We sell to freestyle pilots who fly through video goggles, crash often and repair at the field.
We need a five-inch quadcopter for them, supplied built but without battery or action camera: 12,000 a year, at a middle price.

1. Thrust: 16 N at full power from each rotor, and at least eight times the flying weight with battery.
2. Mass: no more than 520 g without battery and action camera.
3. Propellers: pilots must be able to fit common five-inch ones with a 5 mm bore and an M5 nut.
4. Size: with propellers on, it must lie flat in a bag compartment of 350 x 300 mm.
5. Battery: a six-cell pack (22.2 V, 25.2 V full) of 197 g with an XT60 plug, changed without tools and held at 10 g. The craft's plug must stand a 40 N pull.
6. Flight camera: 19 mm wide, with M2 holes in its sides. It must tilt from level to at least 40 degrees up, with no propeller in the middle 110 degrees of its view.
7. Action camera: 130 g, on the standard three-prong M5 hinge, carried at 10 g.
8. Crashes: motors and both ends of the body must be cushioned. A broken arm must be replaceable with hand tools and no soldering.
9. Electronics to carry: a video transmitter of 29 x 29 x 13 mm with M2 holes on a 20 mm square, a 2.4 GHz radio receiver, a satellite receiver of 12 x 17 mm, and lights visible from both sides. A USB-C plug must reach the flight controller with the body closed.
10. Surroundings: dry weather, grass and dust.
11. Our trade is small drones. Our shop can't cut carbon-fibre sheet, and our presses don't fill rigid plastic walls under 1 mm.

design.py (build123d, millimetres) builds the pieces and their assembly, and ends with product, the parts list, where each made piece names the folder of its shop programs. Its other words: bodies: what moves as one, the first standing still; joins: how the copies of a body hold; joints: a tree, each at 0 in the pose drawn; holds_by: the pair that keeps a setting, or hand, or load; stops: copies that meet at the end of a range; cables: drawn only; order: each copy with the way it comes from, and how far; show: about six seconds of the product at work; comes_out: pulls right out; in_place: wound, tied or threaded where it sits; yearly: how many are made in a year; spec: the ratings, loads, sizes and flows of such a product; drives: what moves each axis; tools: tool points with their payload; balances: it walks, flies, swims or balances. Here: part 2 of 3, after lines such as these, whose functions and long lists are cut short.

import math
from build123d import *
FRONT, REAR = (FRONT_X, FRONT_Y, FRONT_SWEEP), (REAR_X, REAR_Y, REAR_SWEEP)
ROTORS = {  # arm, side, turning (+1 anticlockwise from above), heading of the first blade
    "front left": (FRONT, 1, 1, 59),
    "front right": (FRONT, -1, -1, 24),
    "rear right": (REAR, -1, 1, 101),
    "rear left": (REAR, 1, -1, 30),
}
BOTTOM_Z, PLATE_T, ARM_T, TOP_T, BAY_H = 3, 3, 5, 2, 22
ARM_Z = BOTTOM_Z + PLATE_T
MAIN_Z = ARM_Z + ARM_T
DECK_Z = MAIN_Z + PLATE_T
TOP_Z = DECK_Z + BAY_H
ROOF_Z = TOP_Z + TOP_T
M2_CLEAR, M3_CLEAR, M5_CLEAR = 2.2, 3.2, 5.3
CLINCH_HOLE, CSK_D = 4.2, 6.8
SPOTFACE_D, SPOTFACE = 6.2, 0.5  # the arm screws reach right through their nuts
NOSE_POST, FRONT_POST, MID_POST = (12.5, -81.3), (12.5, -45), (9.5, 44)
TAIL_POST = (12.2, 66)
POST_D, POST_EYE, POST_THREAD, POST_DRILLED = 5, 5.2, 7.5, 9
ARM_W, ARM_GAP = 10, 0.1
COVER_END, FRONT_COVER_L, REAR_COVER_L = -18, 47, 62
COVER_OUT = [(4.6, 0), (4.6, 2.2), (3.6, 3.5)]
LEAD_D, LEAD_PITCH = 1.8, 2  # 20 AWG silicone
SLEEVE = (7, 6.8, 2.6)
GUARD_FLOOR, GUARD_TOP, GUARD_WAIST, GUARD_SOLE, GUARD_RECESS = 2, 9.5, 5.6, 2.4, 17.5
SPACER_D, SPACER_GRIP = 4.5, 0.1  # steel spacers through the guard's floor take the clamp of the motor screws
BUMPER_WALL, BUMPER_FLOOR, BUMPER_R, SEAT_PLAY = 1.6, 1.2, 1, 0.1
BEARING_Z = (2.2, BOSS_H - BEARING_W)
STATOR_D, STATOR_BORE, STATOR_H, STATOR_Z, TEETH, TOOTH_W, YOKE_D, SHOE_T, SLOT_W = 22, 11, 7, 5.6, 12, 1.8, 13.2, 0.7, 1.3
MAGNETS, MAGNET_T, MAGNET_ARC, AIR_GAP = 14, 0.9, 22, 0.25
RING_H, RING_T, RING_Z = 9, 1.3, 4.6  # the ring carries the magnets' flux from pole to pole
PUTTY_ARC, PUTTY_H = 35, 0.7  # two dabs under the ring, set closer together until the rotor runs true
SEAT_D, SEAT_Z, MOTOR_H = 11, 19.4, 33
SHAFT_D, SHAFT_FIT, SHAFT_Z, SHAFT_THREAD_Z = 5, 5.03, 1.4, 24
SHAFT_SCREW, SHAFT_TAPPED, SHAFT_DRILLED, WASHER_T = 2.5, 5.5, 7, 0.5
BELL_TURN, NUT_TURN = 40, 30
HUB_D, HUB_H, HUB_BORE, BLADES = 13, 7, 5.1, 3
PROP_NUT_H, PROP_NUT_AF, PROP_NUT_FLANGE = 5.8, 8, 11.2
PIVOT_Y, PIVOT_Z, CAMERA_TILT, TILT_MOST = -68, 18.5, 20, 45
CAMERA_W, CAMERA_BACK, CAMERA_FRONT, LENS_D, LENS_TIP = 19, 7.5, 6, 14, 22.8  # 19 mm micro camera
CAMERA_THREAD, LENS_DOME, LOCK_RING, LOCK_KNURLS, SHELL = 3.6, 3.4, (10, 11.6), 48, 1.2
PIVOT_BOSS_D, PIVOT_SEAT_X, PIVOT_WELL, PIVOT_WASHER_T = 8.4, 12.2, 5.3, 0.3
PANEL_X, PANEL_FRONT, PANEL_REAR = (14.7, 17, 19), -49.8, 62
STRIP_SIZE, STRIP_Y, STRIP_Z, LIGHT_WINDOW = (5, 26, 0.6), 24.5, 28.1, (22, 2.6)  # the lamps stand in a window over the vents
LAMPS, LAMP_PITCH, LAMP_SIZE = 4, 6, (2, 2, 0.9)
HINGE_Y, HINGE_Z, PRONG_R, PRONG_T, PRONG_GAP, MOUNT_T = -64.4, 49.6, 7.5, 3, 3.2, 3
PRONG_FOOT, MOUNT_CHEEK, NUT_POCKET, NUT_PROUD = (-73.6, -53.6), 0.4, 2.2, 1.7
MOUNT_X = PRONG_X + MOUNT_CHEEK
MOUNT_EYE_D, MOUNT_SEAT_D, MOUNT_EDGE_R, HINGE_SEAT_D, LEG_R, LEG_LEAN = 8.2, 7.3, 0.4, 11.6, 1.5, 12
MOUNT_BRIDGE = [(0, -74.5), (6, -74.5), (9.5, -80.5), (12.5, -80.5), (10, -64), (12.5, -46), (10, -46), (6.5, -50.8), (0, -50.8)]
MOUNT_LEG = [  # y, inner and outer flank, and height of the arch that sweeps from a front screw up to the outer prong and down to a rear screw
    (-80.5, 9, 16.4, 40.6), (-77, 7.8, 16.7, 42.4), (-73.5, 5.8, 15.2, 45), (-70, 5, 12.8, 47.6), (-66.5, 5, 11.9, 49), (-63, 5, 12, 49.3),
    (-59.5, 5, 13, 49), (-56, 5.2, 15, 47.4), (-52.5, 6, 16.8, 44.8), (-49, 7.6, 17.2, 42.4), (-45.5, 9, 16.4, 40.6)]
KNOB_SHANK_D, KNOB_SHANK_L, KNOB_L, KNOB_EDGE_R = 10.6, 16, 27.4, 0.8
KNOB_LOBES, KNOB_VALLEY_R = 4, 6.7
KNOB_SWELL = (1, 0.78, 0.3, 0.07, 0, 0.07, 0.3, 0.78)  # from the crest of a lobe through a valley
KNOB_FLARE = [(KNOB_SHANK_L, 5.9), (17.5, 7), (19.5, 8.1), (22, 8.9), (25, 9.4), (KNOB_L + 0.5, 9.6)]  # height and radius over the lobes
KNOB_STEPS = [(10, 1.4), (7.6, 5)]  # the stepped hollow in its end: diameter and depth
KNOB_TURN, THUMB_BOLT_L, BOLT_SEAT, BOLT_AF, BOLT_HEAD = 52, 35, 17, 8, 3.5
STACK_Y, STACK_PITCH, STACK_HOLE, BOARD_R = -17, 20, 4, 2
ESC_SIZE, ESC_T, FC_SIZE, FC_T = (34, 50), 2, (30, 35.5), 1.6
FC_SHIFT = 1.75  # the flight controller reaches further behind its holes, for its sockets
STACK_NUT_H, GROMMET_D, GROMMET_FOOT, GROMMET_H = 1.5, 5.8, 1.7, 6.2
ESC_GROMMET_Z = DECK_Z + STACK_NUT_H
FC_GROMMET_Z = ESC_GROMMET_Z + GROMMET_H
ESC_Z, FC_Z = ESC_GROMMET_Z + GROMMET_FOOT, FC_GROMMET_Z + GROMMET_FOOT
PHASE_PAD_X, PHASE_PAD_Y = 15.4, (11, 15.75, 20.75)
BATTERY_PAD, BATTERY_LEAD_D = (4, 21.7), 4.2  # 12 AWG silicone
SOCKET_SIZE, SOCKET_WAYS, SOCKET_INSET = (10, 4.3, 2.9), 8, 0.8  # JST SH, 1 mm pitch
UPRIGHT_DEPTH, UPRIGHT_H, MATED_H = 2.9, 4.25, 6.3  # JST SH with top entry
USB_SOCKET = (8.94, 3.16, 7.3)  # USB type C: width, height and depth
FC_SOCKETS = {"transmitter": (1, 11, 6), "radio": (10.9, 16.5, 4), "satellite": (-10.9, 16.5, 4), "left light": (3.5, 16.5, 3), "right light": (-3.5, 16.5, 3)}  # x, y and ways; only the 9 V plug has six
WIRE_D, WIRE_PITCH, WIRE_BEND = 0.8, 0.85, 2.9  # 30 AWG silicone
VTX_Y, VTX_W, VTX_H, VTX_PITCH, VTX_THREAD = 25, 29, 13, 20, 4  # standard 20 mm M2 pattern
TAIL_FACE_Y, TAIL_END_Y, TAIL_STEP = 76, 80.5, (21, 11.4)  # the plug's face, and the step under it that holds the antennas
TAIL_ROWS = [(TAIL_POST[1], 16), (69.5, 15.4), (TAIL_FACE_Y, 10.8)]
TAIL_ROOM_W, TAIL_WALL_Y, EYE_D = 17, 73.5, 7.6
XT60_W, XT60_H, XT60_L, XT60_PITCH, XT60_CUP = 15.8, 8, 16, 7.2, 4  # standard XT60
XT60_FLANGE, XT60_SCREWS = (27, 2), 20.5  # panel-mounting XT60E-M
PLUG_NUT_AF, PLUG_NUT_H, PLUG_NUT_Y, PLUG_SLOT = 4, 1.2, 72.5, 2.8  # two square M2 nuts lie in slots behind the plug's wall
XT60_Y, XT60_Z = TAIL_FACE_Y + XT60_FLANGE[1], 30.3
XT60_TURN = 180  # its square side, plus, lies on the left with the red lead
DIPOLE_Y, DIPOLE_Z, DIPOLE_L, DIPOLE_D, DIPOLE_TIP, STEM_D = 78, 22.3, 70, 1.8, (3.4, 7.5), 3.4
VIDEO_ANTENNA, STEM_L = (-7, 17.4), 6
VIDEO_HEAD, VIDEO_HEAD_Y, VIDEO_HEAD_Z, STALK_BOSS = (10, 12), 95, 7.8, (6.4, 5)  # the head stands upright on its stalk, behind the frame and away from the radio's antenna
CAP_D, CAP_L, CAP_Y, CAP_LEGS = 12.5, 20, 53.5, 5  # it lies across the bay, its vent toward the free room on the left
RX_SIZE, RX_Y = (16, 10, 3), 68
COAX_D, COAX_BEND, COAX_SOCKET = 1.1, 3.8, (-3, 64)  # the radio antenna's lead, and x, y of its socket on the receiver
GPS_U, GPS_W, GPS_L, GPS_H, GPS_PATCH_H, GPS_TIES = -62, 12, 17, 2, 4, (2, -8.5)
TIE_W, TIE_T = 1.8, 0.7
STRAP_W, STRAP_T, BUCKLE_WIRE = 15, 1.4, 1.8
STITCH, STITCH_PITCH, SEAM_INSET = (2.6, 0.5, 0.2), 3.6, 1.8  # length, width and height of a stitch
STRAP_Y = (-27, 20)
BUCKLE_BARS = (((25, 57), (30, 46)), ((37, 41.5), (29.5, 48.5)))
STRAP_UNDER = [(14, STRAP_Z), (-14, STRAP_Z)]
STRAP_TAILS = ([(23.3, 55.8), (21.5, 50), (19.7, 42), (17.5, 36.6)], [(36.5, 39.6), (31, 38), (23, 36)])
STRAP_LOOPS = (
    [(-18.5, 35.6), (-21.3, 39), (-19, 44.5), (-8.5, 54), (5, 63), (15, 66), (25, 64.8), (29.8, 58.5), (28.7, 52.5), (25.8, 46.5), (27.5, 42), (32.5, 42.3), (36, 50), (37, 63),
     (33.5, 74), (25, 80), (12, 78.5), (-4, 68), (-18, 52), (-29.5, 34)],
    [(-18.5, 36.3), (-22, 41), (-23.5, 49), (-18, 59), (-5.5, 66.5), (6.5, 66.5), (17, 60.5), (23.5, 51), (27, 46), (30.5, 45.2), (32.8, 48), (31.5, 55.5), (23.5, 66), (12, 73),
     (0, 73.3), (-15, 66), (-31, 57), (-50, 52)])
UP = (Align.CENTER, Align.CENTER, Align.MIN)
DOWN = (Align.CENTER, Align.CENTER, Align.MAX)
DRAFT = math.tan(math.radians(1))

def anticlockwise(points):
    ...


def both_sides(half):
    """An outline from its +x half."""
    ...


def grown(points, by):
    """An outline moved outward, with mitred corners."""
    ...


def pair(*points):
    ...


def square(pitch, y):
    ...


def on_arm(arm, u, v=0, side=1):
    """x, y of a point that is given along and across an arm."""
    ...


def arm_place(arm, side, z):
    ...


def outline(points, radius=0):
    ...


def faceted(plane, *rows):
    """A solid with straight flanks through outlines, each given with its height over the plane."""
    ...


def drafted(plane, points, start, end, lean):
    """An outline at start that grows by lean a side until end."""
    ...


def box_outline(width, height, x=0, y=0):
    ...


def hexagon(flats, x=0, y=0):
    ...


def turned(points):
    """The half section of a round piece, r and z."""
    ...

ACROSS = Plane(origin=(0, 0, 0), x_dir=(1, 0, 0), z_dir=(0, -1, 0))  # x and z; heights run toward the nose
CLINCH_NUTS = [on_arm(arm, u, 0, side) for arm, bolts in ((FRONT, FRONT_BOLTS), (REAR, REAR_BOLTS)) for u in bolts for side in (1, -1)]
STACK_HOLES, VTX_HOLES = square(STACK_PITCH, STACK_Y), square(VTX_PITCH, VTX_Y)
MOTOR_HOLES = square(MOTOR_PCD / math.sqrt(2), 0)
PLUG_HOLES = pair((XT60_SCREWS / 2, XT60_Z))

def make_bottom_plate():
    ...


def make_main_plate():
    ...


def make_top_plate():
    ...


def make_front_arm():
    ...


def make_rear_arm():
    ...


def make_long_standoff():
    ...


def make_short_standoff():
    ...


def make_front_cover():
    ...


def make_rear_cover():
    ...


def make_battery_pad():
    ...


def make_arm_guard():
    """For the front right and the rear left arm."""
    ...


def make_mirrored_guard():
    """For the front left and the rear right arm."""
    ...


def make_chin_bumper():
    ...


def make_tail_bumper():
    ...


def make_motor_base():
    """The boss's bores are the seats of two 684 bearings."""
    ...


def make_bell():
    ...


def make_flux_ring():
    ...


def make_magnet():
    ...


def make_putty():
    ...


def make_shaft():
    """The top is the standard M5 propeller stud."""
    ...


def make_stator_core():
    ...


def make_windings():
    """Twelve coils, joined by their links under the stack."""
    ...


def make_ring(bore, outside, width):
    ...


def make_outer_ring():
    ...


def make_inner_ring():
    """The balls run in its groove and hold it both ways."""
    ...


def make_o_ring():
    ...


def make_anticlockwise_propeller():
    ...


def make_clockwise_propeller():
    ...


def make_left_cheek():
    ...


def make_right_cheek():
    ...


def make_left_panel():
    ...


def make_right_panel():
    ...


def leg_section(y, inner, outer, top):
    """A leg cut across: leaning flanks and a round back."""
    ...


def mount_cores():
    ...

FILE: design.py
def make_camera_mount():
    foot, top = ROOF_Z + MOUNT_T, HINGE_Z + PRONG_R + 1
    hinge, screws = Plane.YZ.shift_origin((0, HINGE_Y, HINGE_Z)), pair(NOSE_POST, FRONT_POST)
    lean = (top - foot) * DRAFT / 2
    with BuildPart() as prongs:
        with BuildSketch(Plane.YZ):
            with BuildLine():
                Polyline((HINGE_Y - PRONG_R, HINGE_Z), (PRONG_FOOT[0], foot), (PRONG_FOOT[1], foot), (HINGE_Y + PRONG_R, HINGE_Z))
                ThreePointArc((HINGE_Y + PRONG_R, HINGE_Z), (HINGE_Y, HINGE_Z + PRONG_R), (HINGE_Y - PRONG_R, HINGE_Z))
            make_face()
        extrude(amount=MOUNT_X, both=True)
        for side in (1, -1):
            add(drafted(Plane.XY, box_outline(4, 40, side * (MOUNT_X + 2), HINGE_Y), foot, top, 1.2 * lean), mode=Mode.SUBTRACT)
            add(drafted(Plane.XY, box_outline(PRONG_GAP - lean, 40, side * (PRONG_T + PRONG_GAP) / 2, HINGE_Y), foot + 0.8, top, 1.2 * lean), mode=Mode.SUBTRACT)
    with BuildPart() as legs:
        add(Solid.make_loft([leg_section(*row) for row in MOUNT_LEG]))
        split(bisect_by=Plane.XY.offset(ROOF_Z))
        with Locations(hinge.offset(MOUNT_X - 0.2)):  # room for the knob and for the nut's flange
            Cylinder(HINGE_SEAT_D / 2, MOUNT_X, align=UP, mode=Mode.SUBTRACT)
        with Locations(*[(x, y, foot) for x, y in (NOSE_POST, FRONT_POST)]):  # seats of the washers
            Cone(MOUNT_SEAT_D / 2, MOUNT_SEAT_D / 2 + 0.5, MOUNT_T, align=UP, mode=Mode.SUBTRACT)
        mirror(about=Plane.YZ)
    with BuildPart() as mount:
        with BuildSketch(Plane.XY.offset(ROOF_Z)):
            add(outline(both_sides(MOUNT_BRIDGE)))
            with Locations(*screws):
                Circle(MOUNT_EYE_D / 2)
        extrude(amount=MOUNT_T)
        fillet(mount.edges().group_by(Axis.Z)[-1], MOUNT_EDGE_R)
        add([prongs.part, legs.part])
        add(mount_cores(), mode=Mode.SUBTRACT)
        with Locations(hinge):
            Cylinder(M5_CLEAR / 2, 3 * MOUNT_X, mode=Mode.SUBTRACT)
        add(drafted(Plane.YZ, hexagon(PROP_NUT_AF - 0.3, HINGE_Y, HINGE_Z), -MOUNT_X + NUT_POCKET, -MOUNT_X, 0.05), mode=Mode.SUBTRACT)  # holds the M5 nut
        with Locations(*screws):
            Cylinder(M3_CLEAR / 2, foot, align=UP, mode=Mode.SUBTRACT)
    return mount.part


def knob_room():
    (wide, step), (narrow, deep) = KNOB_STEPS
    return Solid.revolve(turned([(0, KNOB_L - deep), (narrow / 2 - 0.2, KNOB_L - deep), (narrow / 2, KNOB_L - step), (wide / 2 - 0.2, KNOB_L - step), (wide / 2, KNOB_L), (0, KNOB_L)]), 360, Axis.Z)


def knob_section(z, crest):
    """Round lobes, with a hollow flank from each to the next."""
    share = (crest - KNOB_FLARE[0][1]) / (KNOB_FLARE[-1][1] - KNOB_FLARE[0][1])
    valley = KNOB_FLARE[0][1] + (KNOB_VALLEY_R - KNOB_FLARE[0][1]) * share ** 0.5
    points = [Vector(valley + (crest - valley) * swell, 0, z).rotate(Axis.Z, 360 * k / KNOB_LOBES / len(KNOB_SWELL)) for k, swell in enumerate(KNOB_SWELL * KNOB_LOBES)]
    return Wire([Edge.make_spline(points, periodic=True, parameters=list(range(len(points) + 1)))])


def make_thumb_knob():
    shank, bolt = KNOB_SHANK_D / 2, make_thumb_bolt()
    with BuildPart() as knob:
        add(Solid.make_loft([knob_section(*row) for row in KNOB_FLARE]))
        split(bisect_by=Plane.XY.offset(KNOB_L), keep=Keep.BOTTOM)
        fillet(knob.faces().sort_by(Axis.Z)[-1].edges(), KNOB_EDGE_R)
        revolve(turned([(0, 0), (shank - 0.5, 0), (shank - 0.2, 0.3), (shank + 0.1, KNOB_SHANK_L), (0, KNOB_SHANK_L)]), axis=Axis.Z)
        add(knob_room(), mode=Mode.SUBTRACT)
        with Locations((0, 0, BOLT_SEAT)):  # moulded over the M5 bolt
            add(bolt, mode=Mode.SUBTRACT)
    return knob.part


# ======== Tail holder
def tail_room():
    bay = drafted(ACROSS, box_outline(TAIL_ROOM_W, 2 * BAY_H, 0, DECK_Z + BAY_H / 2), -TAIL_POST[1], -TAIL_WALL_Y, -0.3)
    return bay + drafted(ACROSS, box_outline(TAIL_ROOM_W - 1, 2 * (TAIL_STEP[1] - 1), 0, DECK_Z), -TAIL_WALL_Y, 0.5 - TAIL_FACE_Y, -0.1)


def nut_slots(top):
    """Each nut drops in from above; the slot's floor and side keep it from turning."""
    x, y = XT60_SCREWS / 2, PLUG_NUT_Y - PLUG_SLOT / 2
    return [faceted(Plane.XY, *((z, box_outline(PLUG_NUT_AF + 0.4 + 2 * lean, PLUG_SLOT + lean, side * (x - 0.15), y - lean / 2)) for z, lean in ((XT60_Z - PLUG_NUT_AF / 2 - 0.05, 0), (top, 0.16))))
            for side in (1, -1)]


def make_tail_holder():
    face, back = TAIL_FACE_Y, TAIL_END_Y
    with BuildPart() as holder:
        add(faceted(ACROSS, *((-y, box_outline(2 * x, BAY_H, 0, DECK_Z + BAY_H / 2)) for y, x in TAIL_ROWS)))
        add(drafted(ACROSS, box_outline(*TAIL_STEP, 0, DECK_Z + TAIL_STEP[1] / 2), -face, -back, -0.15))
        with Locations(*[(x, y, DECK_Z) for x, y in pair(TAIL_POST)]):
            Cylinder(EYE_D / 2, BAY_H, align=UP)
            Cylinder(POST_EYE / 2, BAY_H, align=UP, mode=Mode.SUBTRACT)
        shoulders = lambda lean: both_sides([(XT60_FLANGE[0] / 2 + lean, XT60_Z - XT60_H / 2 + 0.5 - lean), (XT60_FLANGE[0] / 2 + lean, TOP_Z)])
        add(faceted(ACROSS, (-face, shoulders(0)), (-TAIL_ROWS[1][0], shoulders(0.3))))  # they bear the plug's flange
        with Locations(ACROSS.offset(-back)):
            with Locations(VIDEO_ANTENNA):
                Cone(STALK_BOSS[0] / 2 - 0.3, STALK_BOSS[0] / 2, STALK_BOSS[1], align=DOWN)
        add(tail_room(), mode=Mode.SUBTRACT)
        add(drafted(ACROSS, box_outline(XT60_W + 0.2, XT60_H + 0.2, 0, XT60_Z), -TAIL_WALL_Y, -face, 0.05), mode=Mode.SUBTRACT)  # seat of the XT60 plug
        add(drafted(ACROSS, box_outline(50, DIPOLE_D + 0.1, 0, DIPOLE_Z), -DIPOLE_Y + DIPOLE_D / 2, -back, 0.1), mode=Mode.SUBTRACT)
        with Locations(ACROSS.offset(-face)):
            with Locations(*PLUG_HOLES):
                Cone(M2_CLEAR / 2 + 0.05, M2_CLEAR / 2, face - PLUG_NUT_Y, align=UP, mode=Mode.SUBTRACT)
        add(nut_slots(TOP_Z + 0.5), mode=Mode.SUBTRACT)
        for place, mouth in (((0, DIPOLE_Z), back), (VIDEO_ANTENNA, back + STALK_BOSS[1])):
            with Locations(ACROSS.offset(-mouth)):
                with Locations(place):
                    Cone(STEM_D / 2 - 0.07, STEM_D / 2 - 0.2, mouth - TAIL_WALL_Y, align=UP, mode=Mode.SUBTRACT)
    return holder.part


# ======== Boards
def make_board(size, thick, shift=0):
    with BuildPart() as board:
        with BuildSketch():
            with Locations((0, shift)):
                RectangleRounded(*size, BOARD_R)
            with Locations(*square(STACK_PITCH, 0)):
                Circle(STACK_HOLE / 2, mode=Mode.SUBTRACT)
        extrude(amount=thick)
    return board.part


def make_speed_controller():
    return make_board(ESC_SIZE, ESC_T)


def make_flight_controller():
    return make_board(FC_SIZE, FC_T, FC_SHIFT)


# ======== Bought fasteners
def make_screw(d, length, head, high, key):
    """A button head screw."""
    with BuildPart() as screw:
        with BuildSketch(Plane.XZ):
            with BuildLine():
                Polyline((0.65 * key, high), (0, high), (0, -length), (0.38 * d, -length), (d / 2, 0.12 * d - length), (d / 2, 0), (head / 2, 0), (head / 2, 0.15 * high))
                RadiusArc((head / 2, 0.15 * high), (0.65 * key, high), -head / 2)
            make_face()
        revolve(axis=Axis.Z)
        with BuildSketch(Plane.XY.offset(high)):
            RegularPolygon(key / 2, 6, major_radius=False)
        extrude(amount=-0.65 * high, mode=Mode.SUBTRACT)
    return screw.part


def make_m3_screw(length):
    return make_screw(3, length, 5.7, 1.65, 2)


def make_m2_screw(length):
    with BuildPart() as screw:
        Cylinder(1, length, align=DOWN)
        Cylinder(1.9, 2, align=UP)
        with BuildSketch(Plane.XY.offset(2)):
            RegularPolygon(0.75, 6, major_radius=False)
        extrude(amount=-1.1, mode=Mode.SUBTRACT)
    return screw.part


def make_stack_screw():
    with BuildPart() as screw:
        revolve(turned([(0, 0), (3.36, 0), (1.5, -1.86), (1.5, -19.7), (1.2, -20), (0, -20)]), axis=Axis.Z)
        with BuildSketch():
            RegularPolygon(1, 6, major_radius=False)
        extrude(amount=-1.2, mode=Mode.SUBTRACT)
    return screw.part


def make_nut(d, flats, high, sides=6):
    with BuildPart() as nut:
        with BuildSketch():
            RegularPolygon(flats / 2, sides, major_radius=False)
            Circle(d / 2, mode=Mode.SUBTRACT)
        extrude(amount=high)
    return nut.part


def make_flange_nut(high, collar):
    """M5, with a rolled collar round a nylon insert if it has one."""
    flats, flange = PROP_NUT_AF, PROP_NUT_FLANGE / 2
    with BuildPart() as nut:
        with BuildSketch():
            RegularPolygon(flats / 2, 6, major_radius=False)
        extrude(amount=high - collar)
        Cone(flats / 2 + 1.7 * (high - collar), flats / 2 - 0.1, high - collar, align=UP, mode=Mode.INTERSECT)
        revolve(turned([(0, 0), (flange, 0), (flange, 0.8), (flats / 2 - 0.2, 1.6), (0, 1)]), axis=Axis.Z)
        if collar:
            Cylinder(flats / 2 - 0.4, high, align=UP)
            fillet(nut.edges().group_by(Axis.Z)[-1], 0.8)
        Cylinder(2.5, high, align=UP, mode=Mode.SUBTRACT)
    return nut.part


def make_clinch_nut():
    with BuildPart() as nut:
        revolve(turned([(1.5, -0.9), (CLINCH_HOLE / 2, -0.9), (CLINCH_HOLE / 2, 0), (3.15, 0), (3.15, 1.5), (1.5, 1.5)]), axis=Axis.Z)
    return nut.part


def make_thumb_bolt():
    with BuildPart() as bolt:
        Cylinder(2.5, THUMB_BOLT_L, align=DOWN)
        chamfer(bolt.edges().group_by(Axis.Z)[0], 0.6)
        with BuildSketch():
            RegularPolygon(BOLT_AF / 2, 6, major_radius=False)
        extrude(amount=BOLT_HEAD)
    return bolt.part


def make_grommet(groove):
    r, neck = GROMMET_D / 2, STACK_HOLE / 2
    with BuildPart() as grommet:
        revolve(turned([(1.5, 0), (r, 0), (r, GROMMET_FOOT), (neck, GROMMET_FOOT), (neck, GROMMET_FOOT + groove), (r, GROMMET_FOOT + groove),
                        (r, GROMMET_H - 1), (r - 0.5, GROMMET_H), (1.5, GROMMET_H)]), axis=Axis.Z)
    return grommet.part


# ======== Bought units
def make_camera():
    """The pivot is the origin, the lens looks to -y."""
    r = LENS_D / 2
    with BuildPart() as camera:
        with Locations((0, (CAMERA_BACK - CAMERA_FRONT) / 2)):
            Box(CAMERA_W, CAMERA_BACK + CAMERA_FRONT, CAMERA_W)
        chamfer(camera.edges().filter_by(Axis.Y), 1.5)
        chamfer(camera.faces().sort_by(Axis.Y)[0].edges(), 1.2)
        with BuildSketch():
            barrel = [(0, CAMERA_FRONT), (r + 0.3, CAMERA_FRONT), (r + 0.3, 9.5), (r - 1, 9.5), (r - 1, LOCK_RING[0]), (r + 0.2, LOCK_RING[0]), (r + 0.2, LOCK_RING[1]),
                      (r - 1, LOCK_RING[1]), (r - 1, 12.6), (r, 13.2), (r, LENS_TIP - LENS_DOME), (0, LENS_TIP - LENS_DOME)]
            Polygon(*anticlockwise([(a, -b) for a, b in barrel]), align=None)
        revolve(axis=Axis.Y)
        with Locations(ACROSS.offset(LOCK_RING[0])):
            with PolarLocations(r + 0.2, LOCK_KNURLS):
                Box(0.45, 0.45, LOCK_RING[1] - LOCK_RING[0], rotation=(0, 0, 45), align=UP, mode=Mode.SUBTRACT)
        with Locations(ACROSS.offset(15.8)):
            with PolarLocations(r, 6):
                Box(0.6, 1.2, 4, mode=Mode.SUBTRACT)
        for side in (1, -1):
            with Locations(Plane.YZ.offset(side * CAMERA_W / 2)):
                Cylinder(1, 2 * CAMERA_THREAD, mode=Mode.SUBTRACT)
    return camera.part


def make_lens():
    r = LENS_D / 2 - 0.1
    with BuildPart() as lens:
        with BuildSketch():
            with BuildLine():
                Polyline((0, -LENS_TIP), (0, LENS_DOME - LENS_TIP), (r, LENS_DOME - LENS_TIP))
                TangentArc((0, -LENS_TIP), (r, LENS_DOME - LENS_TIP), tangent=(1, 0))
            make_face()
        revolve(axis=Axis.Y)
    return lens.part


def make_transmitter():
    with BuildPart() as vtx:
        with BuildSketch():
            RectangleRounded(VTX_W, VTX_W, 3)
        extrude(amount=VTX_H)
        with Locations((0, 0, VTX_H)):
            with GridLocations(3, 1, 7, 1):
                Box(1.4, VTX_W - 6, 2, mode=Mode.SUBTRACT)  # cooling ribs
        with Locations(*square(VTX_PITCH, 0)):
            Cylinder(1, VTX_THREAD, align=UP, mode=Mode.SUBTRACT)
    return vtx.part


def make_block(size, radius):
    with BuildPart() as block:
        with BuildSketch():
            RectangleRounded(size[0], size[1], radius)
        extrude(amount=size[2])
    return block.part


def make_socket():
    """A socket with its plug in; the mouth is at y = 0 and looks to -y."""
    w, deep, high = SOCKET_SIZE
    with BuildPart() as socket:
        Box(w, deep, high, align=(Align.CENTER, Align.MIN, Align.MIN))
        with Locations((0, 0, high / 2)):
            Box(w - 1, 1.5, high - 0.8, align=(Align.CENTER, Align.MAX, Align.CENTER))
    return socket.part


def make_upright_socket(ways):
    """A socket with its plug in; the wires leave upward."""
    with BuildPart() as socket:
        Box(ways + 2, UPRIGHT_DEPTH, UPRIGHT_H, align=UP)
        Box(ways + 1, UPRIGHT_DEPTH - 0.6, MATED_H, align=UP)
    return socket.part


def make_usb_socket():
    """The mouth is at x = 0 and looks to +x."""
    wide, high, deep = USB_SOCKET
    with BuildPart() as socket:
        for inset, length, mode in ((0, deep, Mode.ADD), (0.3, deep - 1, Mode.SUBTRACT)):
            with BuildSketch(Plane.YZ):
                with Locations((0, high / 2)):
                    RectangleRounded(wide - 2 * inset, high - 2 * inset, 1.5 - inset)
            extrude(amount=-length, mode=mode)
        with Locations((-deep, 0, high / 2)):
            Box(deep - 0.6, 6.7, 0.7, align=(Align.MIN, Align.CENTER, Align.CENTER))
    return socket.part


def make_light_strip():
    """The lamps stand on z = 0, the face whose adhesive border sticks round the window."""
    with BuildPart() as strip:
        Box(*STRIP_SIZE, align=DOWN)
        with GridLocations(1, LAMP_PITCH, 1, LAMPS):
            Box(*LAMP_SIZE, align=UP)
    return strip.part


def make_xt60():
    """The mouth is at z = 0, the solder cups point to +z. As on every XT60, the pole at the chamfered side is minus, that at the square side plus."""
    w, h = XT60_W / 2, XT60_H / 2
    keyed = [(-w, -h), (w - 2.4, -h), (w, 2.4 - h), (w, h - 2.4), (w - 2.4, h), (-w, h)]
    with BuildPart() as plug:
        add(drafted(Plane.XY, keyed, 0, XT60_L, 0))
        with BuildSketch():
            SlotOverall(XT60_FLANGE[0], XT60_H)
            with Locations(*pair((XT60_SCREWS / 2, 0))):
                Circle(1.25, mode=Mode.SUBTRACT)
        extrude(amount=XT60_FLANGE[1])
        add(drafted(Plane.XY, grown(keyed, -0.8), 0, XT60_L / 2, 0), mode=Mode.SUBTRACT)
        with Locations(*[(x, 0, 1) for x in (XT60_PITCH / 2, -XT60_PITCH / 2)]):
            Cylinder(1.75, XT60_L / 2, align=UP)
        with Locations(*[(x, 0, XT60_L) for x in (XT60_PITCH / 2, -XT60_PITCH / 2)]):
            Cylinder(2.1, XT60_CUP, align=UP)
    return plug.part


def make_capacitor():
    with BuildPart() as can:
        Cylinder(CAP_D / 2, CAP_L, align=UP)
        fillet(can.edges().filter_by(GeomType.CIRCLE), 0.8)
    return can.part


def make_dipole():
    with BuildPart() as dipole:
        Cylinder(DIPOLE_D / 2, DIPOLE_L - 2 * DIPOLE_TIP[1], rotation=(0, 90, 0))
        with Locations(ACROSS.offset(-DIPOLE_D / 2)):
            Cylinder(STEM_D / 2, STEM_L, align=UP)
    return dipole.part


def make_dipole_tip():
    with BuildPart() as tip:
        Cylinder(DIPOLE_TIP[0] / 2, DIPOLE_TIP[1], align=UP)
        fillet(tip.edges().filter_by(GeomType.CIRCLE), 0.6)
    return tip.part


def make_video_antenna():
    """The stalk leaves the head toward -y."""
    with BuildPart() as antenna:
        Cylinder(VIDEO_HEAD[0] / 2, VIDEO_HEAD[1], align=UP)
        fillet(antenna.edges().filter_by(GeomType.CIRCLE), 0.6)
        with Locations(ACROSS):
            with Locations((0, VIDEO_ANTENNA[1] - VIDEO_HEAD_Z)):
                Cylinder(STEM_D / 2, VIDEO_HEAD_Y - TAIL_END_Y + STEM_L, align=UP)
    return antenna.part


def make_gps_board():
    with BuildPart() as board:
        with Locations(((GPS_W - GPS_L) / 2, 0)):
            Box(GPS_L, GPS_W, GPS_H, align=UP)
    return board.part


def make_gps_patch():
    with BuildPart() as patch:
        with BuildSketch():
            RectangleRounded(GPS_W, GPS_W, 1.2)
        extrude(amount=GPS_PATCH_H)
    return patch.part

def make_gps_electrode():
    with BuildPart() as electrode:
        with BuildSketch():
            RectangleRounded(GPS_W - 3, GPS_W - 3, 0.6)
        extrude(amount=0.1)
        with Locations((-1.2, 0, 0)):
            Cone(0.9, 0.4, 0.7, align=UP)  # feed pin
    return electrode.part


def make_cable_tie(top):
    """Drawn tight round the arm, its cover and the receiver; z = 0 is the arm's underside."""
    board = ARM_T + COVER_OUT[-1][1]
    inside = both_sides([(0, 0), (ARM_W / 2, 0), (GPS_W / 2, board), (GPS_W / 2, top), (0, top)])
    with BuildPart() as tie:
        with BuildSketch(Plane.YZ):
            add(outline(grown(inside, TIE_T), TIE_T))
            with Locations((0, -TIE_T)):
                Rectangle(3.5, 2.4, align=(Align.CENTER, Align.MAX))  # ratchet head
            add(outline(inside), mode=Mode.SUBTRACT)
        extrude(amount=TIE_W / 2, both=True)
    return tie.part


def make_sleeve():
    with BuildPart() as sleeve:
        with BuildSketch(Plane.YZ):
            with Locations((0, SLEEVE[2] / 2)):
                RectangleRounded(SLEEVE[1], SLEEVE[2], 1)
                RectangleRounded(SLEEVE[1] - 0.6, SLEEVE[2] - 0.6, 0.7, mode=Mode.SUBTRACT)
        extrude(amount=SLEEVE[0])
    return sleeve.part


def strap_line(points, start):
    """The middle of a length of strap that leaves its first point toward start."""
    return Edge.make_spline([Vector(x, z) for x, z in points], tangents=[Vector(*start), (Vector(*points[-1]) - Vector(*points[-2])).normalized()], scale=False)


def stitch_places(middle):
    count = int(middle.length / STITCH_PITCH)
    return [Location(middle @ (k / count), (0, 0, math.degrees(math.atan2((middle % (k / count)).Y, (middle % (k / count)).X)))) for k in range(2, count)]


def ribbon(middle):
    """The side view of a length of strap."""
    steps = int(middle.length / 1.5)
    faces = [[middle @ (k / steps) + (middle % (k / steps)).cross(Vector(0, 0, way * STRAP_T / 2)) for k in range(steps + 1)] for way in (1, -1)]
    return Face(Wire([Edge.make_spline(faces[0]), Edge.make_line(faces[0][-1], faces[1][-1]), Edge.make_spline(faces[1][::-1]), Edge.make_line(faces[1][0], faces[0][0])]))


def make_strap(k):
    """It is sewn round one bar of its buckle, passes under the top plate, and folds back round the other bar."""
    (left, z), (right, _) = STRAP_UNDER
    tail, loop = strap_line([(left, z)] + STRAP_TAILS[k][::-1], (1, 0)), strap_line([(right, z)] + STRAP_LOOPS[k], (-1, 0))
    with BuildPart() as strap:
        for middle in (tail, loop):
            extrude(ACROSS * ribbon(middle), amount=STRAP_W, dir=(0, 1, 0))
        with BuildSketch(ACROSS):
            with Locations((0, z)):
                Rectangle(left - right + 0.2, STRAP_T)
            with Locations(BUCKLE_BARS[k][0]):
                Circle(BUCKLE_WIRE / 2 + STRAP_T + 0.2)
        extrude(amount=-STRAP_W)
        with Locations(ACROSS):
            with Locations(BUCKLE_BARS[k][0]):
                Cylinder(BUCKLE_WIRE / 2, STRAP_W, align=DOWN, mode=Mode.SUBTRACT)
        with Locations(ACROSS.offset(-SEAM_INSET), ACROSS.offset(SEAM_INSET - STRAP_W)):  # a seam along each edge
            with Locations(*stitch_places(tail), *stitch_places(loop)):
                Box(STITCH[0], STRAP_T + 2 * STITCH[2], STITCH[1])
    return strap.part


def make_buckle(k):
    """The first bar runs along y through the origin, the second lies toward +x."""
    span = math.dist(*BUCKLE_BARS[k])
    with BuildPart() as buckle:
        with BuildLine() as ring:
            FilletPolyline((0, -2), (span, -2), (span, STRAP_W + 2), (0, STRAP_W + 2), radius=1.6, close=True)
        with BuildSketch(ACROSS.offset(-STRAP_W / 2)):
            Circle(BUCKLE_WIRE / 2)
        sweep(path=ring.wire())
    return buckle.part


# ======== Assembly
def rotor_place(name, z=0, turning=False):
    arm, side, _, heading = ROTORS[name]
    return Location((*on_arm(arm, 0, 0, side), MAIN_Z + z), (0, 0, heading)) if turning else arm_place(arm, side, MAIN_Z + z)


def each_rotor(z=0, turning=False):
    return [rotor_place(name, z, turning) for name in ROTORS]


def at(points, z, flip=False):
    return [Location((x, y, z), (180 * flip, 0, 0)) for x, y in points]


def buckle_place(k):
    (x, z), (a, b) = BUCKLE_BARS[k]
    return Location((x, STRAP_Y[k], z), (0, -math.degrees(math.atan2(b - z, a - x)), 0))


FLIP = Rot(180, 0, 0)
TO_LEFT, TO_TAIL, TO_NOSE = Rot(0, 90, 0), Rot(-90, 0, 0), Rot(90, 0, 0)
CAMERA_PLACE = Location((0, PIVOT_Y, PIVOT_Z), (-CAMERA_TILT, 0, 0))
KNOB_PLACE = Pos(MOUNT_X - 0.05, HINGE_Y, HINGE_Z) * TO_LEFT * Rot(0, 0, KNOB_TURN)
GPS_PLACE = arm_place(REAR, -1, MAIN_Z + COVER_OUT[-1][1]) * Pos(GPS_U, 0, 0)
SOCKETS = [(0, STACK_Y + front + SOCKET_INSET, z) for front, z in ((-ESC_SIZE[1] / 2, ESC_Z + ESC_T), (FC_SHIFT - FC_SIZE[1] / 2, FC_Z + FC_T))]
CAP_Z = DECK_Z + CAP_D / 2

if __name__ == "__main__":
    front_arm, rear_arm, front_cover, rear_cover, guard = make_front_arm(), make_rear_arm(), make_front_cover(), make_rear_cover(), make_arm_guard()
    long_post, short_post, base, bell, ring, magnet, shaft = make_long_standoff(), make_short_standoff(), make_motor_base(), make_bell(), make_flux_ring(), make_magnet(), make_shaft()
    core, windings, o_ring, sleeve, mirrored_guard = make_stator_core(), make_windings(), make_o_ring(), make_sleeve(), make_mirrored_guard()
    outer, inner = make_outer_ring(), make_inner_ring()
    shaft_washer, washer, shaft_screw = make_ring(2.7, 6, WASHER_T), make_ring(3.2, 7, WASHER_T), make_screw(SHAFT_SCREW, 5, 4.7, 1.4, 1.5)
    anticlockwise_propeller, clockwise_propeller, prop_nut = make_anticlockwise_propeller(), make_clockwise_propeller(), make_flange_nut(PROP_NUT_H, 1.8)
    m3x8, m3x10, m3x12, m3x14, m3x16 = map(make_m3_screw, (8, 10, 12, 14, 16))
    pivot_washer, m2x6, stack_screw, clinch = make_ring(M2_CLEAR, 5, PIVOT_WASHER_T), make_m2_screw(6), make_stack_screw(), make_clinch_nut()
    thin_nut, nylon_nut, socket, tip, strip = make_nut(3, 5.5, STACK_NUT_H), make_nut(3, 5.5, 2.4), make_socket(), make_dipole_tip(), make_light_strip()
    plug_screw, plug_nut, lower_grommet, upper_grommet = make_m2_screw(8), make_nut(2, PLUG_NUT_AF, PLUG_NUT_H, 4), make_grommet(ESC_T), make_grommet(FC_T)
    spacer, putty, lead_socket, light_socket = make_ring(M3_CLEAR, SPACER_D, GUARD_FLOOR), make_putty(), make_upright_socket(4), make_upright_socket(3)
    transmitter_socket = make_upright_socket(6)
    assembly = Compound(children=[
        Pos(0, 0, BOTTOM_Z) * make_bottom_plate(),  # Bottom plate-1
        Pos(0, 0, MAIN_Z) * make_main_plate(),  # Main plate-1
        Pos(0, 0, TOP_Z) * make_top_plate(),  # Top plate-1
        arm_place(FRONT, 1, ARM_Z) * front_arm,  # Front arm-1
        arm_place(FRONT, -1, MAIN_Z) * FLIP * front_arm,  # Front arm-2
        arm_place(REAR, -1, MAIN_Z) * FLIP * rear_arm,  # Rear arm-1
        arm_place(REAR, 1, ARM_Z) * rear_arm,  # Rear arm-2
        *[place * Pos(COVER_END, 0, 0) * front_cover for place in each_rotor()[:2]],  # Front lead cover
        *[place * Pos(COVER_END, 0, 0) * rear_cover for place in each_rotor()[2:]],  # Rear lead cover
        *[place * Pos(COVER_END, 0, 0) * sleeve for place in each_rotor()],  # Lead sleeve
        *[place * guard for place in each_rotor(-MAIN_Z)[1::2]],  # Arm guard
        *[place * mirrored_guard for place in each_rotor(-MAIN_Z)[0::2]],  # Mirrored arm guard
        Pos(0, 0, BOTTOM_Z) * make_chin_bumper(),  # Chin bumper-1
        Pos(0, 0, MAIN_Z) * make_tail_bumper(),  # Tail bumper-1
        *[place * long_post for place in at(pair(NOSE_POST), ARM_Z)],  # Long standoff
        *[place * short_post for place in at(pair(FRONT_POST, MID_POST, TAIL_POST), DECK_Z)],  # Short standoff
        *[place * clinch for place in at(CLINCH_NUTS, DECK_Z)],  # Press nut
        *[place * m3x12 for place in at(CLINCH_NUTS, BOTTOM_Z + SPOTFACE, True)],  # Arm screw
        *[place * m3x16 for place in at(pair(FRONT_POST), BOTTOM_Z, True)],  # Long arm screw
        *[place * m3x10 for place in at(pair(NOSE_POST), BOTTOM_Z - BUMPER_FLOOR, True) + at(pair(MID_POST, TAIL_POST), MAIN_Z - BUMPER_FLOOR, True)],  # Bumper screw
        *[place * m3x8 for place in at(pair(MID_POST, TAIL_POST), ROOF_Z)],  # Top screw
        *[place * m3x12 for place in at(pair(NOSE_POST, FRONT_POST), ROOF_Z + MOUNT_T + WASHER_T)],  # Mount screw
        *[place * washer for place in at(pair(NOSE_POST, FRONT_POST), ROOF_Z + MOUNT_T)],  # Mount washer
        *[place * base for place in each_rotor()],  # Motor base
        *[place * core for place in each_rotor(STATOR_Z)],  # Stator core
        *[place * windings for place in each_rotor(STATOR_Z)],  # Stator windings
        *[rotor_place(name, z) * outer for name in ROTORS for z in BEARING_Z],  # Bearing outer ring
        *[rotor_place(name, z) * inner for name in ROTORS for z in BEARING_Z],  # Bearing inner ring
        *[place * Pos(x, y, 0) * spacer for place in each_rotor(-ARM_T - GUARD_FLOOR) for x, y in MOTOR_HOLES],  # Guard spacer
        *[place * Pos(x, y, 0) * FLIP * m3x10 for place in each_rotor(-ARM_T - GUARD_FLOOR) for x, y in MOTOR_HOLES],  # Motor screw
        *[rotor_place(name, 0, True) * Rot(0, 0, BELL_TURN) * bell for name in ROTORS],  # Bell
        *[place * ring for place in each_rotor(RING_Z)],  # Flux ring
        *[place * Rot(0, 0, 360 * k / MAGNETS) * magnet for place in each_rotor(RING_Z) for k in range(MAGNETS)],  # Magnet
        *[place * Rot(0, 0, turn) * putty for place in each_rotor(RING_Z - PUTTY_H) for turn in (0, 180)],  # Balancing putty
        *[place * shaft for place in each_rotor()],  # Shaft
        *[place * o_ring for place in each_rotor((SHAFT_Z + BEARING_Z[0]) / 2)],  # Shaft O-ring
        *[place * shaft_washer for place in each_rotor(SHAFT_Z - WASHER_T)],  # Shaft washer
        *[place * FLIP * shaft_screw for place in each_rotor(SHAFT_Z - WASHER_T)],  # Shaft screw
        *[place * anticlockwise_propeller for place in each_rotor(SEAT_Z, True)[0::2]],  # Anticlockwise propeller
        *[place * clockwise_propeller for place in each_rotor(SEAT_Z, True)[1::2]],  # Clockwise propeller
        *[place * Rot(0, 0, NUT_TURN) * prop_nut for place in each_rotor(SEAT_Z + HUB_H, True)],  # Propeller nut
        *[place * stack_screw for place in at(STACK_HOLES, MAIN_Z, True)],  # Stack screw
        *[place * thin_nut for place in at(STACK_HOLES, DECK_Z)],  # Stack nut
        *[place * lower_grommet for place in at(STACK_HOLES, ESC_GROMMET_Z)],  # Lower grommet
        *[place * upper_grommet for place in at(STACK_HOLES, FC_GROMMET_Z)],  # Upper grommet
        *[place * nylon_nut for place in at(STACK_HOLES, FC_GROMMET_Z + GROMMET_H)],  # Nylon nut
        Pos(0, STACK_Y, ESC_Z) * make_speed_controller(),  # Speed controller-1
        Pos(0, STACK_Y, FC_Z) * make_flight_controller(),  # Flight controller-1
        *[Pos(place) * socket for place in SOCKETS],  # Harness socket
        *[Pos(x, STACK_Y + y, FC_Z + FC_T) * transmitter_socket for x, y, ways in FC_SOCKETS.values() if ways == 6],  # Transmitter socket
        *[Pos(x, STACK_Y + y, FC_Z + FC_T) * lead_socket for x, y, ways in FC_SOCKETS.values() if ways == 4],  # Lead socket
        *[Pos(x, STACK_Y + y, FC_Z + FC_T) * light_socket for x, y, ways in FC_SOCKETS.values() if ways == 3],  # Light socket
        Pos(FC_SIZE[0] / 2, STACK_Y, FC_Z + FC_T) * make_usb_socket(),  # USB socket-1
        Pos(0, VTX_Y, DECK_Z) * make_transmitter(),  # Video transmitter-1
        *[place * m2x6 for place in at(VTX_HOLES, MAIN_Z, True)],  # Transmitter screw
        Pos(-CAP_L / 2, CAP_Y, CAP_Z) * TO_LEFT * make_capacitor(),  # Capacitor-1
        Pos(0, RX_Y, DECK_Z) * make_block(RX_SIZE, 1),  # Radio receiver-1
        Pos(0, 0, 0) * make_tail_holder(),  # Tail holder-1
        Pos(0, XT60_Y, XT60_Z) * TO_NOSE * Rot(0, 0, XT60_TURN) * make_xt60(),  # Battery plug-1
        *[Pos(x, XT60_Y, z) * TO_TAIL * plug_screw for x, z in PLUG_HOLES],  # Plug screw
        *[Pos(x, PLUG_NUT_Y, z) * TO_NOSE * Rot(0, 0, 45) * plug_nut for x, z in PLUG_HOLES],  # Plug nut
        Pos(0, DIPOLE_Y, DIPOLE_Z) * make_dipole(),  # Radio antenna-1
        *[Pos(side * (DIPOLE_L / 2 - DIPOLE_TIP[1]), DIPOLE_Y, DIPOLE_Z) * Rot(0, 90 * side, 0) * tip for side in (1, -1)],  # Antenna tip
        Pos(VIDEO_ANTENNA[0], VIDEO_HEAD_Y, VIDEO_HEAD_Z) * make_video_antenna(),  # Video antenna-1
        GPS_PLACE * make_gps_board(),  # Satellite receiver-1
        GPS_PLACE * Pos(0, 0, GPS_H) * make_gps_patch(),  # Satellite patch-1
        GPS_PLACE * Pos(0, 0, GPS_H + GPS_PATCH_H) * make_gps_electrode(),  # Patch electrode-1
        arm_place(REAR, -1, ARM_Z) * Pos(GPS_U + GPS_TIES[0], 0, 0) * make_cable_tie(ARM_T + COVER_OUT[-1][1] + GPS_H + GPS_PATCH_H + 0.1),  # Outer cable tie-1
        arm_place(REAR, -1, ARM_Z) * Pos(GPS_U + GPS_TIES[1], 0, 0) * make_cable_tie(ARM_T + COVER_OUT[-1][1] + GPS_H),  # Inner cable tie-1
        Pos(0, 0, 0) * make_left_panel(),  # Left side panel-1
        Pos(0, 0, 0) * make_right_panel(),  # Right side panel-1
        *[Pos(side * (PANEL_X[2] - SHELL), STRIP_Y, STRIP_Z) * Rot(0, 90 * side, 0) * strip for side in (1, -1)],  # Light strip
        Pos(0, 0, 0) * make_left_cheek(),  # Left nose cheek-1
        Pos(0, 0, 0) * make_right_cheek(),  # Right nose cheek-1
        CAMERA_PLACE * make_camera(),  # Flight camera-1
        CAMERA_PLACE * make_lens(),  # Camera lens-1
        *[Pos(side * PIVOT_SEAT_X, PIVOT_Y, PIVOT_Z) * Rot(0, 90 * side, 0) * pivot_washer for side in (1, -1)],  # Camera washer
        *[Pos(side * (PIVOT_SEAT_X + PIVOT_WASHER_T), PIVOT_Y, PIVOT_Z) * Rot(0, 90 * side, 0) * m2x6 for side in (1, -1)],  # Camera screw
        Pos(0, 0, ROOF_Z) * make_battery_pad(),  # Battery pad-1
        Pos(0, STRAP_Y[0], 0) * make_strap(0),  # Front strap-1
        buckle_place(0) * make_buckle(0),  # Front buckle-1
        Pos(0, STRAP_Y[1], 0) * make_strap(1),  # Rear strap-1
        buckle_place(1) * make_buckle(1),  # Rear buckle-1
        Pos(0, 0, 0) * make_camera_mount(),  # Camera mount-1
        Pos(-MOUNT_X - NUT_PROUD, HINGE_Y, HINGE_Z) * TO_LEFT * Rot(0, 0, 30) * make_flange_nut(NUT_POCKET + NUT_PROUD, 0),  # Thumb nut-1
        KNOB_PLACE * make_thumb_knob(),  # Thumb knob-1
        KNOB_PLACE * Pos(0, 0, BOLT_SEAT) * make_thumb_bolt(),  # Thumb bolt-1
    ])


# ======== Product
def every(piece, count):
    return [f"{piece}-{n}" for n in range(1, count + 1)]


def of_motor(piece, n, each):
    """The copies of a piece that belong to motor n."""
    return every(piece, n * each)[-each:]


def thread(male, d, pitch, start, end):
    return {"male": male, "d": d, "pitch": pitch, "from": list(start), "to": list(end)}


def made(folder, material, finish, **more):
    return {"folder": folder, "material": material, "finish": finish, **more}


def bought(name, material, finish, grams, **more):
    return {"bought": name, "material": material, "finish": finish, "grams": grams, **more}


def put(copies, way=(0, 0, 1), travel=15, **more):
    return {"put": [copies] if isinstance(copies, str) else copies, "from": list(way), "travel": travel, **more}


def cable(d, finish, *stops):
    """Each stop is a point, a heading and, if it isn't the frame, a body."""
    return {"d": d, "finish": finish, "through": [[(body or ["frame"])[0], list(point), list(Vector(*way).normalized())] for point, way, *body in stops]}


def inward(arm, side, rise=0):
    """The heading along an arm toward the body."""
    return *on_arm((0, 0, arm[2]), -1, 0, side), rise


def motor_lead(arm, side, k):
    """From a winding, under the cover and through the panel's notch, to its pad."""
    v, front = (k - 1) * LEAD_PITCH, arm is FRONT
    low, pad = MAIN_Z + LEAD_D / 2 + 0.3, ESC_Z + ESC_T + LEAD_D / 2 + 0.1
    along = lambda u, z, rise=0: ((*on_arm(arm, u, v, side), z), inward(arm, side, rise))
    mouth = COVER_END - (FRONT_COVER_L if front else REAR_COVER_L)
    pad_y = STACK_Y + (-PHASE_PAD_Y[2 - k] if front else PHASE_PAD_Y[k])
    rise = [] if front else [along(mouth - 10, DECK_Z + 1.6, 0.5)]
    heading = (-side, 0.3 + 0.6 * k, -0.05 - 0.05 * k) if front else (-side, -0.5 + 0.2 * k, 0)
    return cable(LEAD_D, "black rubber", along(-7.8, MAIN_Z + 2.9, -0.9), along(-12.8, low), along(mouth + 1, low), *rise, ((side * PHASE_PAD_X, pad_y, pad), heading))


def battery_lead(side, finish):
    """Up from its hole, and in a quarter circle over the transmitter to the plug."""
    arc = arc_stops((side * BATTERY_PAD[0], STACK_Y + BATTERY_PAD[1], ESC_Z + ESC_T), (0, 0, 1), AFT, 13.2, 90)
    return cable(BATTERY_LEAD_D, finish, *arc, ((side * XT60_PITCH / 2, CUP_Y, XT60_Z), (0, 1, 0)))


def harness_wire(k, finish):
    x, (low, high) = k - (SOCKET_WAYS - 1) / 2, [(y - 1.5, z + SOCKET_SIZE[2] / 2) for _, y, z in SOCKETS]
    return cable(WIRE_D, finish, ((x, *low), (0, -1, 0)), ((x, low[0] - 3.2, (low[1] + high[1]) / 2), (0, 0, 1)), ((x, low[0], high[1]), (0, 1, 0)), ((x, *high), (0, 1, 0)))


def arc_stops(start, heading, toward, radius, angle):
    """Points and headings, 45 degrees apart, of a bend that leaves start along heading."""
    heading, toward = Vector(heading), Vector(toward).normalized()
    return [(Vector(start) + (heading * math.sin(a) + toward * (1 - math.cos(a))) * radius, heading * math.cos(a) + toward * math.sin(a)) for a in map(math.radians, range(0, angle + 1, 45))]


def signal_lead(name, toward, angle, *stops):
    """Wires side by side: up from their plug on the flight controller, round a bend, and on to a unit. Each stop is a point, a heading and the way in which the wires lie."""
    x, y, ways = FC_SOCKETS[name]
    bend = arc_stops((x, STACK_Y + y, FC_Z + FC_T + MATED_H), (0, 0, 1), toward, WIRE_BEND, angle)
    wires, colours = [], ("red", "black", "white", "yellow")[:ways]
    for k, colour in enumerate(colours):
        pin, step = k - (ways - 1) / 2, k - (len(colours) - 1) / 2
        wires.append(cable(WIRE_D, f"{colour} plastic", *((point + Vector(pin, 0, 0), way) for point, way in bend),
                           *((Vector(point) + Vector(across).normalized() * WIRE_PITCH * step, way) for point, way, across in stops)))
    return wires


def light_lead(name, side):
    """It runs past the strip and turns back to it, so that the panel comes 20 mm off before the plug is pulled."""
    x, y, z, upright = PANEL_X[2] - SHELL - STRIP_SIZE[2] - WIRE_D / 2, STRIP_Y + STRIP_SIZE[1] / 2, STRIP_Z + 0.3, (0, 0, -side)
    loop = arc_stops((side * (x - 2 * WIRE_BEND), y, z), (0, 1, 0), (side, 0, 0), WIRE_BEND, 180)
    return signal_lead(name, (side * 0.6, 1, 0), 90, ((side * 9.3, 9, 34), (side * 0.5, 1, -0.1), (1, -side * 0.5, 0)), ((side * 11.8, 21, 31), (0, 1, -0.3), (1, 0, -side)),
                       *((point, way, upright) for point, way in loop), ((side * x, y - 2, z), (0, -1, 0), upright))


def antenna_lead():
    """A spare turn lies over the receiver, so that the lead is plugged in before the tail holder goes down over its standoffs."""
    (x, y), z, drift = COAX_SOCKET, DECK_Z + RX_SIZE[2] + COAX_D / 2, 0.15
    up = arc_stops((x, RX_Y, z), AFT, (drift, 0, 1), COAX_BEND, 180)
    down = arc_stops(up[-1][0] - Vector(0, 3, 0), (0, -1, 0), (drift, 0, -1), COAX_BEND, 180)
    stem = Vector(0, DIPOLE_Y + DIPOLE_D / 2 - STEM_L, DIPOLE_Z)
    return cable(COAX_D, "grey plastic", ((x, y, z), AFT), *up, *down, ((down[-1][0] + stem) / 2, (2 * drift, 1, 1.8)), (stem, AFT))


def capacitor_leg(side, finish):
    """From the can's end, back over the can, to a cup of the plug."""
    y, bend = CAP_Y - side * CAP_LEGS / 2, CAP_D / 4 + 0.35
    return cable(0.9, finish, *arc_stops((-CAP_L / 2, y, CAP_Z), (-1, 0, 0), (0, 0, 1), bend, 180), ((side * XT60_PITCH / 2, CUP_Y + 1.5, XT60_Z - 2.4), (1, 1, 0.3)))


MOTORS = range(1, 5)
DOWNWARD, AFT, SIDEWAYS = (0, 0, -1), (0, 1, 0), (1, 0, 0)
CUP_Y, VTX_FRONT, VTX_REAR, VTX_TOP = XT60_Y - XT60_L - XT60_CUP, VTX_Y - VTX_W / 2, VTX_Y + VTX_W / 2, DECK_Z + VTX_H
CAMERA_REAR = (CAMERA_PLACE * Pos(0, CAMERA_BACK, 0)).position
PROPELLERS = ["Anticlockwise propeller-1", "Clockwise propeller-1", "Anticlockwise propeller-2", "Clockwise propeller-2"]
GUARDS = ["Mirrored arm guard-1", "Arm guard-1", "Mirrored arm guard-2", "Arm guard-2"]
ARMS = every("Front arm", 2) + every("Rear arm", 2)
COVERS = every("Front lead cover", 2) + every("Rear lead cover", 2)
FC_PLUGS = ["Harness socket-2", "USB socket-1", "Transmitter socket-1"] + every("Lead socket", 2) + every("Light socket", 2)
CARBON, BLACK, GREEN = "#1c1d20 plastic", "#27282b plastic", "#3d8b37 plastic"
STATOR, CAMERA, GPS = "wound stator 2207, 12 teeth, 1800 KV, 25.2 V 33 A", "digital FPV camera, 19 mm, M12 lens, 5 V 1 W", "GPS receiver module 12 x 17 with patch antenna, 5 V 30 mA"
DIPOLE, STRAPS = "2.4 GHz T antenna with coaxial lead", ["battery strap 15 x 220, hook and loop, with steel buckle", "battery strap 15 x 250, hook and loop, with steel buckle"]


def motor_steps(n):
    rings = [[f"Bearing outer ring-{k}", f"Bearing inner ring-{k}"] for k in (2 * n - 1, 2 * n)]
    return [
        {"group": f"rotor {n}", "steps": [{"put": [f"Bell-{n}"]}, put(f"Shaft-{n}", DOWNWARD, 32), put(f"Flux ring-{n}", DOWNWARD), put(of_motor("Magnet", n, MAGNETS), DOWNWARD),
                                          put(of_motor("Balancing putty", n, 2), DOWNWARD)]},  # spun on the balancing machine, and trimmed to G6.3: 0.03 g mm
        {"group": f"motor {n}", "steps": [{"put": [f"Motor base-{n}"]}, put(rings[0], DOWNWARD), put(rings[1]), put([f"Stator core-{n}", f"Stator windings-{n}"]),
                                          put(f"@rotor {n}", travel=20), put(f"Shaft O-ring-{n}", DOWNWARD), put(f"Shaft washer-{n}", DOWNWARD), put(f"Shaft screw-{n}", DOWNWARD)]}]


product = {
    "name": "5-inch FPV freestyle quadcopter",
    "yearly": 12000,
    "pieces": {
        "Bottom plate": made("bottom_plate", "G10 laminate", CARBON),
        "Main plate": made("main_plate", "G10 laminate", CARBON),
        "Top plate": made("top_plate", "G10 laminate", CARBON),
        "Front arm": made("front_arm", "G10 laminate", CARBON),
        "Rear arm": made("rear_arm", "G10 laminate", CARBON),
        "Front lead cover": made("front_lead_cover", "PVC", BLACK),
        "Rear lead cover": made("rear_lead_cover", "PVC", BLACK),
        "Arm guard": made("arm_guard", "TPU", GREEN),
        "Mirrored arm guard": made("mirrored_arm_guard", "TPU", GREEN),
        "Chin bumper": made("chin_bumper", "TPU", GREEN),
        "Tail bumper": made("tail_bumper", "TPU", GREEN),
        "Long standoff": made("long_standoff", "aluminium 6061-T6", "black anodised"),
        "Short standoff": made("short_standoff", "aluminium 6061-T6", "black anodised"),
        "Motor base": made("motor_base", "aluminium 7075-T6", "black anodised"),
        "Bell": made("bell", "aluminium 7075-T6", "#35353b anodised"),
        "Flux ring": made("flux_ring", "mild steel S235", "zinc steel"),
        "Shaft": made("shaft", "stainless steel 420", "stainless steel", threads=[thread(True, SHAFT_D, 0.8, (0, 0, SHAFT_THREAD_Z), (0, 0, MOTOR_H))]),
        "Anticlockwise propeller": made("anticlockwise_propeller", "PC", "#d6408c plastic"),
        "Clockwise propeller": made("clockwise_propeller", "PC", "#d6408c plastic"),
        "Left nose cheek": made("left_nose_cheek", "ABS", BLACK),
        "Right nose cheek": made("right_nose_cheek", "ABS", BLACK),
        "Left side panel": made("left_side_panel", "PC", BLACK),
        "Right side panel": made("right_side_panel", "PC", BLACK),
        "Camera mount": made("camera_mount", "TPU", "#151517 plastic"),
        "Thumb knob": made("thumb_knob", "ABS", "#101116 plastic"),
        "Tail holder": made("tail_holder", "TPU", "#151517 plastic"),
        "Battery pad": made("battery_pad", "rubber", "black rubber"),
        "Speed controller": made("speed_controller", "FR4", "#16181a plastic"),
        "Flight controller": made("flight_controller", "FR4", "#1d6b3c plastic"),
        "Stator core": bought(STATOR, "electrical steel", "#3f5a48 paint", 7.5),
        "Stator windings": bought(STATOR, "copper", "copper", 4),
        "Magnet": bought("arc magnet N52H, 9 x 4.5 x 0.9, nickel plated", "neodymium", "nickel", 0.27),
        "Balancing putty": bought("epoxy balancing compound, a dab", "epoxy", "#3a6fb0 plastic", 0.01),
        "Bearing outer ring": {"bought": "BEARING 684"},
        "Bearing inner ring": {"bought": "BEARING 684"},
        "Shaft O-ring": {"bought": "ORING 4x1"},
        "Shaft washer": {"bought": "ISO7089 M2.5"},
        "Shaft screw": {"bought": "ISO7380 M2.5x5"},
        "Propeller nut": bought("flange lock nut M5 with nylon insert, low", "aluminium", "#9db58c anodised", 0.7, threads=[thread(False, 5, 0.8, (0, 0, 0), (0, 0, PROP_NUT_H))]),
        "Press nut": {"bought": "CLINCH M3"},
        "Arm screw": {"bought": "ISO7380 M3x12"},
        "Long arm screw": {"bought": "ISO7380 M3x16"},
        "Bumper screw": {"bought": "ISO7380 M3x10"},
        "Motor screw": {"bought": "ISO7380 M3x10"},
        "Guard spacer": bought("plain spacer for M3, 4.5 x 3.2 x 2", "steel", "zinc steel", 0.12),
        "Top screw": {"bought": "ISO7380 M3x8", "finish": "stainless steel"},
        "Mount screw": {"bought": "ISO7380 M3x12", "finish": "stainless steel"},
        "Mount washer": {"bought": "ISO7089 M3"},
        "Stack screw": {"bought": "ISO10642 M3x20"},
        "Stack nut": {"bought": "ISO4035 M3"},
        "Nylon nut": bought("nylon hexagon nut M3", "PA6", "black plastic", 0.06, threads=[thread(False, 3, 0.5, (0, 0, 0), (0, 0, 2.4))]),
        "Lower grommet": bought("silicone damping grommet M3 for a 4 mm hole, 2 mm groove", "silicone", "#d8452c rubber", 0.1),
        "Upper grommet": bought("silicone damping grommet M3 for a 4 mm hole, 1.6 mm groove", "silicone", "#d8452c rubber", 0.1),
        "Transmitter screw": {"bought": "ISO4762 M2x6"},
        "Camera screw": {"bought": "ISO4762 M2x6"},
        "Camera washer": {"bought": "ISO7089 M2"},
        "Thumb bolt": {"bought": "ISO4017 M5x35"},
        "Thumb nut": bought("flange nut M5, low", "steel", "chrome", 1.6, threads=[thread(False, 5, 0.8, (0, 0, 0), (0, 0, NUT_POCKET + NUT_PROUD))]),
        "Harness socket": bought("JST SH socket and plug, 8 ways, keyed", "PA6", "#efe9d2 plastic", 0.3),
        "Transmitter socket": bought("JST SH socket and plug, top entry, 6 ways, keyed", "PA6", "#efe9d2 plastic", 0.2),
        "Lead socket": bought("JST SH socket and plug, top entry, 4 ways, keyed", "PA6", "#efe9d2 plastic", 0.15),
        "Light socket": bought("JST SH socket and plug, top entry, 3 ways, keyed", "PA6", "#efe9d2 plastic", 0.12),
        "USB socket": bought("USB type C socket, board mounting", "steel", "nickel", 0.6),
        "Flight camera": bought(CAMERA, "plastic", "#1b1c1f plastic", 8,
                                threads=[thread(False, 2, 0.4, (s * CAMERA_W / 2, 0, 0), (s * (CAMERA_W / 2 - CAMERA_THREAD), 0, 0)) for s in (1, -1)]),
        "Camera lens": bought(CAMERA, "glass", "#9a9ca2 plastic", 1),
        "Video transmitter": bought("digital video transmitter 5.8 GHz, 7 to 26 V, 5 W, 20 x 20 M2", "aluminium", "#8d9094 anodised", 20,
                                    threads=[thread(False, 2, 0.4, (x, y, 0), (x, y, VTX_THREAD)) for x, y in square(VTX_PITCH, 0)]),
        "Video antenna": bought("5.8 GHz antenna, right-angle head on a flexible stalk, with coaxial lead", "plastic", "black plastic", 3),
        "Radio receiver": bought("radio receiver 2.4 GHz, sleeved, 5 V 100 mA", "FR4", "black plastic", 0.6),
        "Radio antenna": bought(DIPOLE, "plastic", "black plastic", 1),
        "Antenna tip": bought(DIPOLE, "plastic", "#f08a45 plastic", 0.1),
        "Satellite receiver": bought(GPS, "FR4", "#a9aaac paint", 0.8),
        "Satellite patch": bought(GPS, "ceramic", "#6b4638 plastic", 2.2),
        "Patch electrode": bought(GPS, "silver", "#b9b3a6 paint", 0.05),
        "Outer cable tie": bought("cable tie 1.8 x 100, nylon", "PA6", "black plastic", 0.1, flexible=True),
        "Inner cable tie": bought("cable tie 1.8 x 100, nylon", "PA6", "black plastic", 0.1, flexible=True),
        "Lead sleeve": bought("heat-shrink sleeve 6 mm, adhesive lined", "polyolefin", "black rubber", 0.05),
        "Light strip": bought("LED strip 5 x 26, four lamps, adhesive border on the lamp side, 5 V 0.3 W", "FR4", "white plastic", 0.3),
        "Battery plug": bought("XT60E-M plug, male, panel mounting, 60 A", "PA6", "#222226 plastic", 4),
        "Plug screw": {"bought": "ISO4762 M2x8"},
        "Plug nut": bought("square nut M2, DIN 562", "steel", "zinc steel", 0.12, threads=[thread(False, 2, 0.4, (0, 0, 0), (0, 0, PLUG_NUT_H))]),
        "Capacitor": bought("electrolytic capacitor 1000 uF 35 V, low ESR, 12.5 x 20", "aluminium", "#202a44 plastic", 4),
        "Front strap": bought(STRAPS[0], "fabric", "#17181c fabric", 4.5),
        "Front buckle": bought(STRAPS[0], "steel", "blackened steel", 1.2),
        "Rear strap": bought(STRAPS[1], "fabric", "#17181c fabric", 5),
        "Rear buckle": bought(STRAPS[1], "steel", "blackened steel", 1.2),
    },

    "bodies": {
        "frame": ["Main plate-1"],
        **{f"{name} rotor": [f"{piece}-{n}" for piece in ("Bell", "Flux ring", "Shaft", "Shaft O-ring", "Shaft washer", "Shaft screw", "Propeller nut")]
           + [PROPELLERS[n - 1]] + of_motor("Magnet", n, MAGNETS) + of_motor("Balancing putty", n, 2) + of_motor("Bearing inner ring", n, 2) for n, name in zip(MOTORS, ROTORS)},
        "camera": ["Flight camera-1", "Camera lens-1"] + every("Camera screw", 2),
        "thumb screw": ["Thumb knob-1", "Thumb bolt-1"],
    },
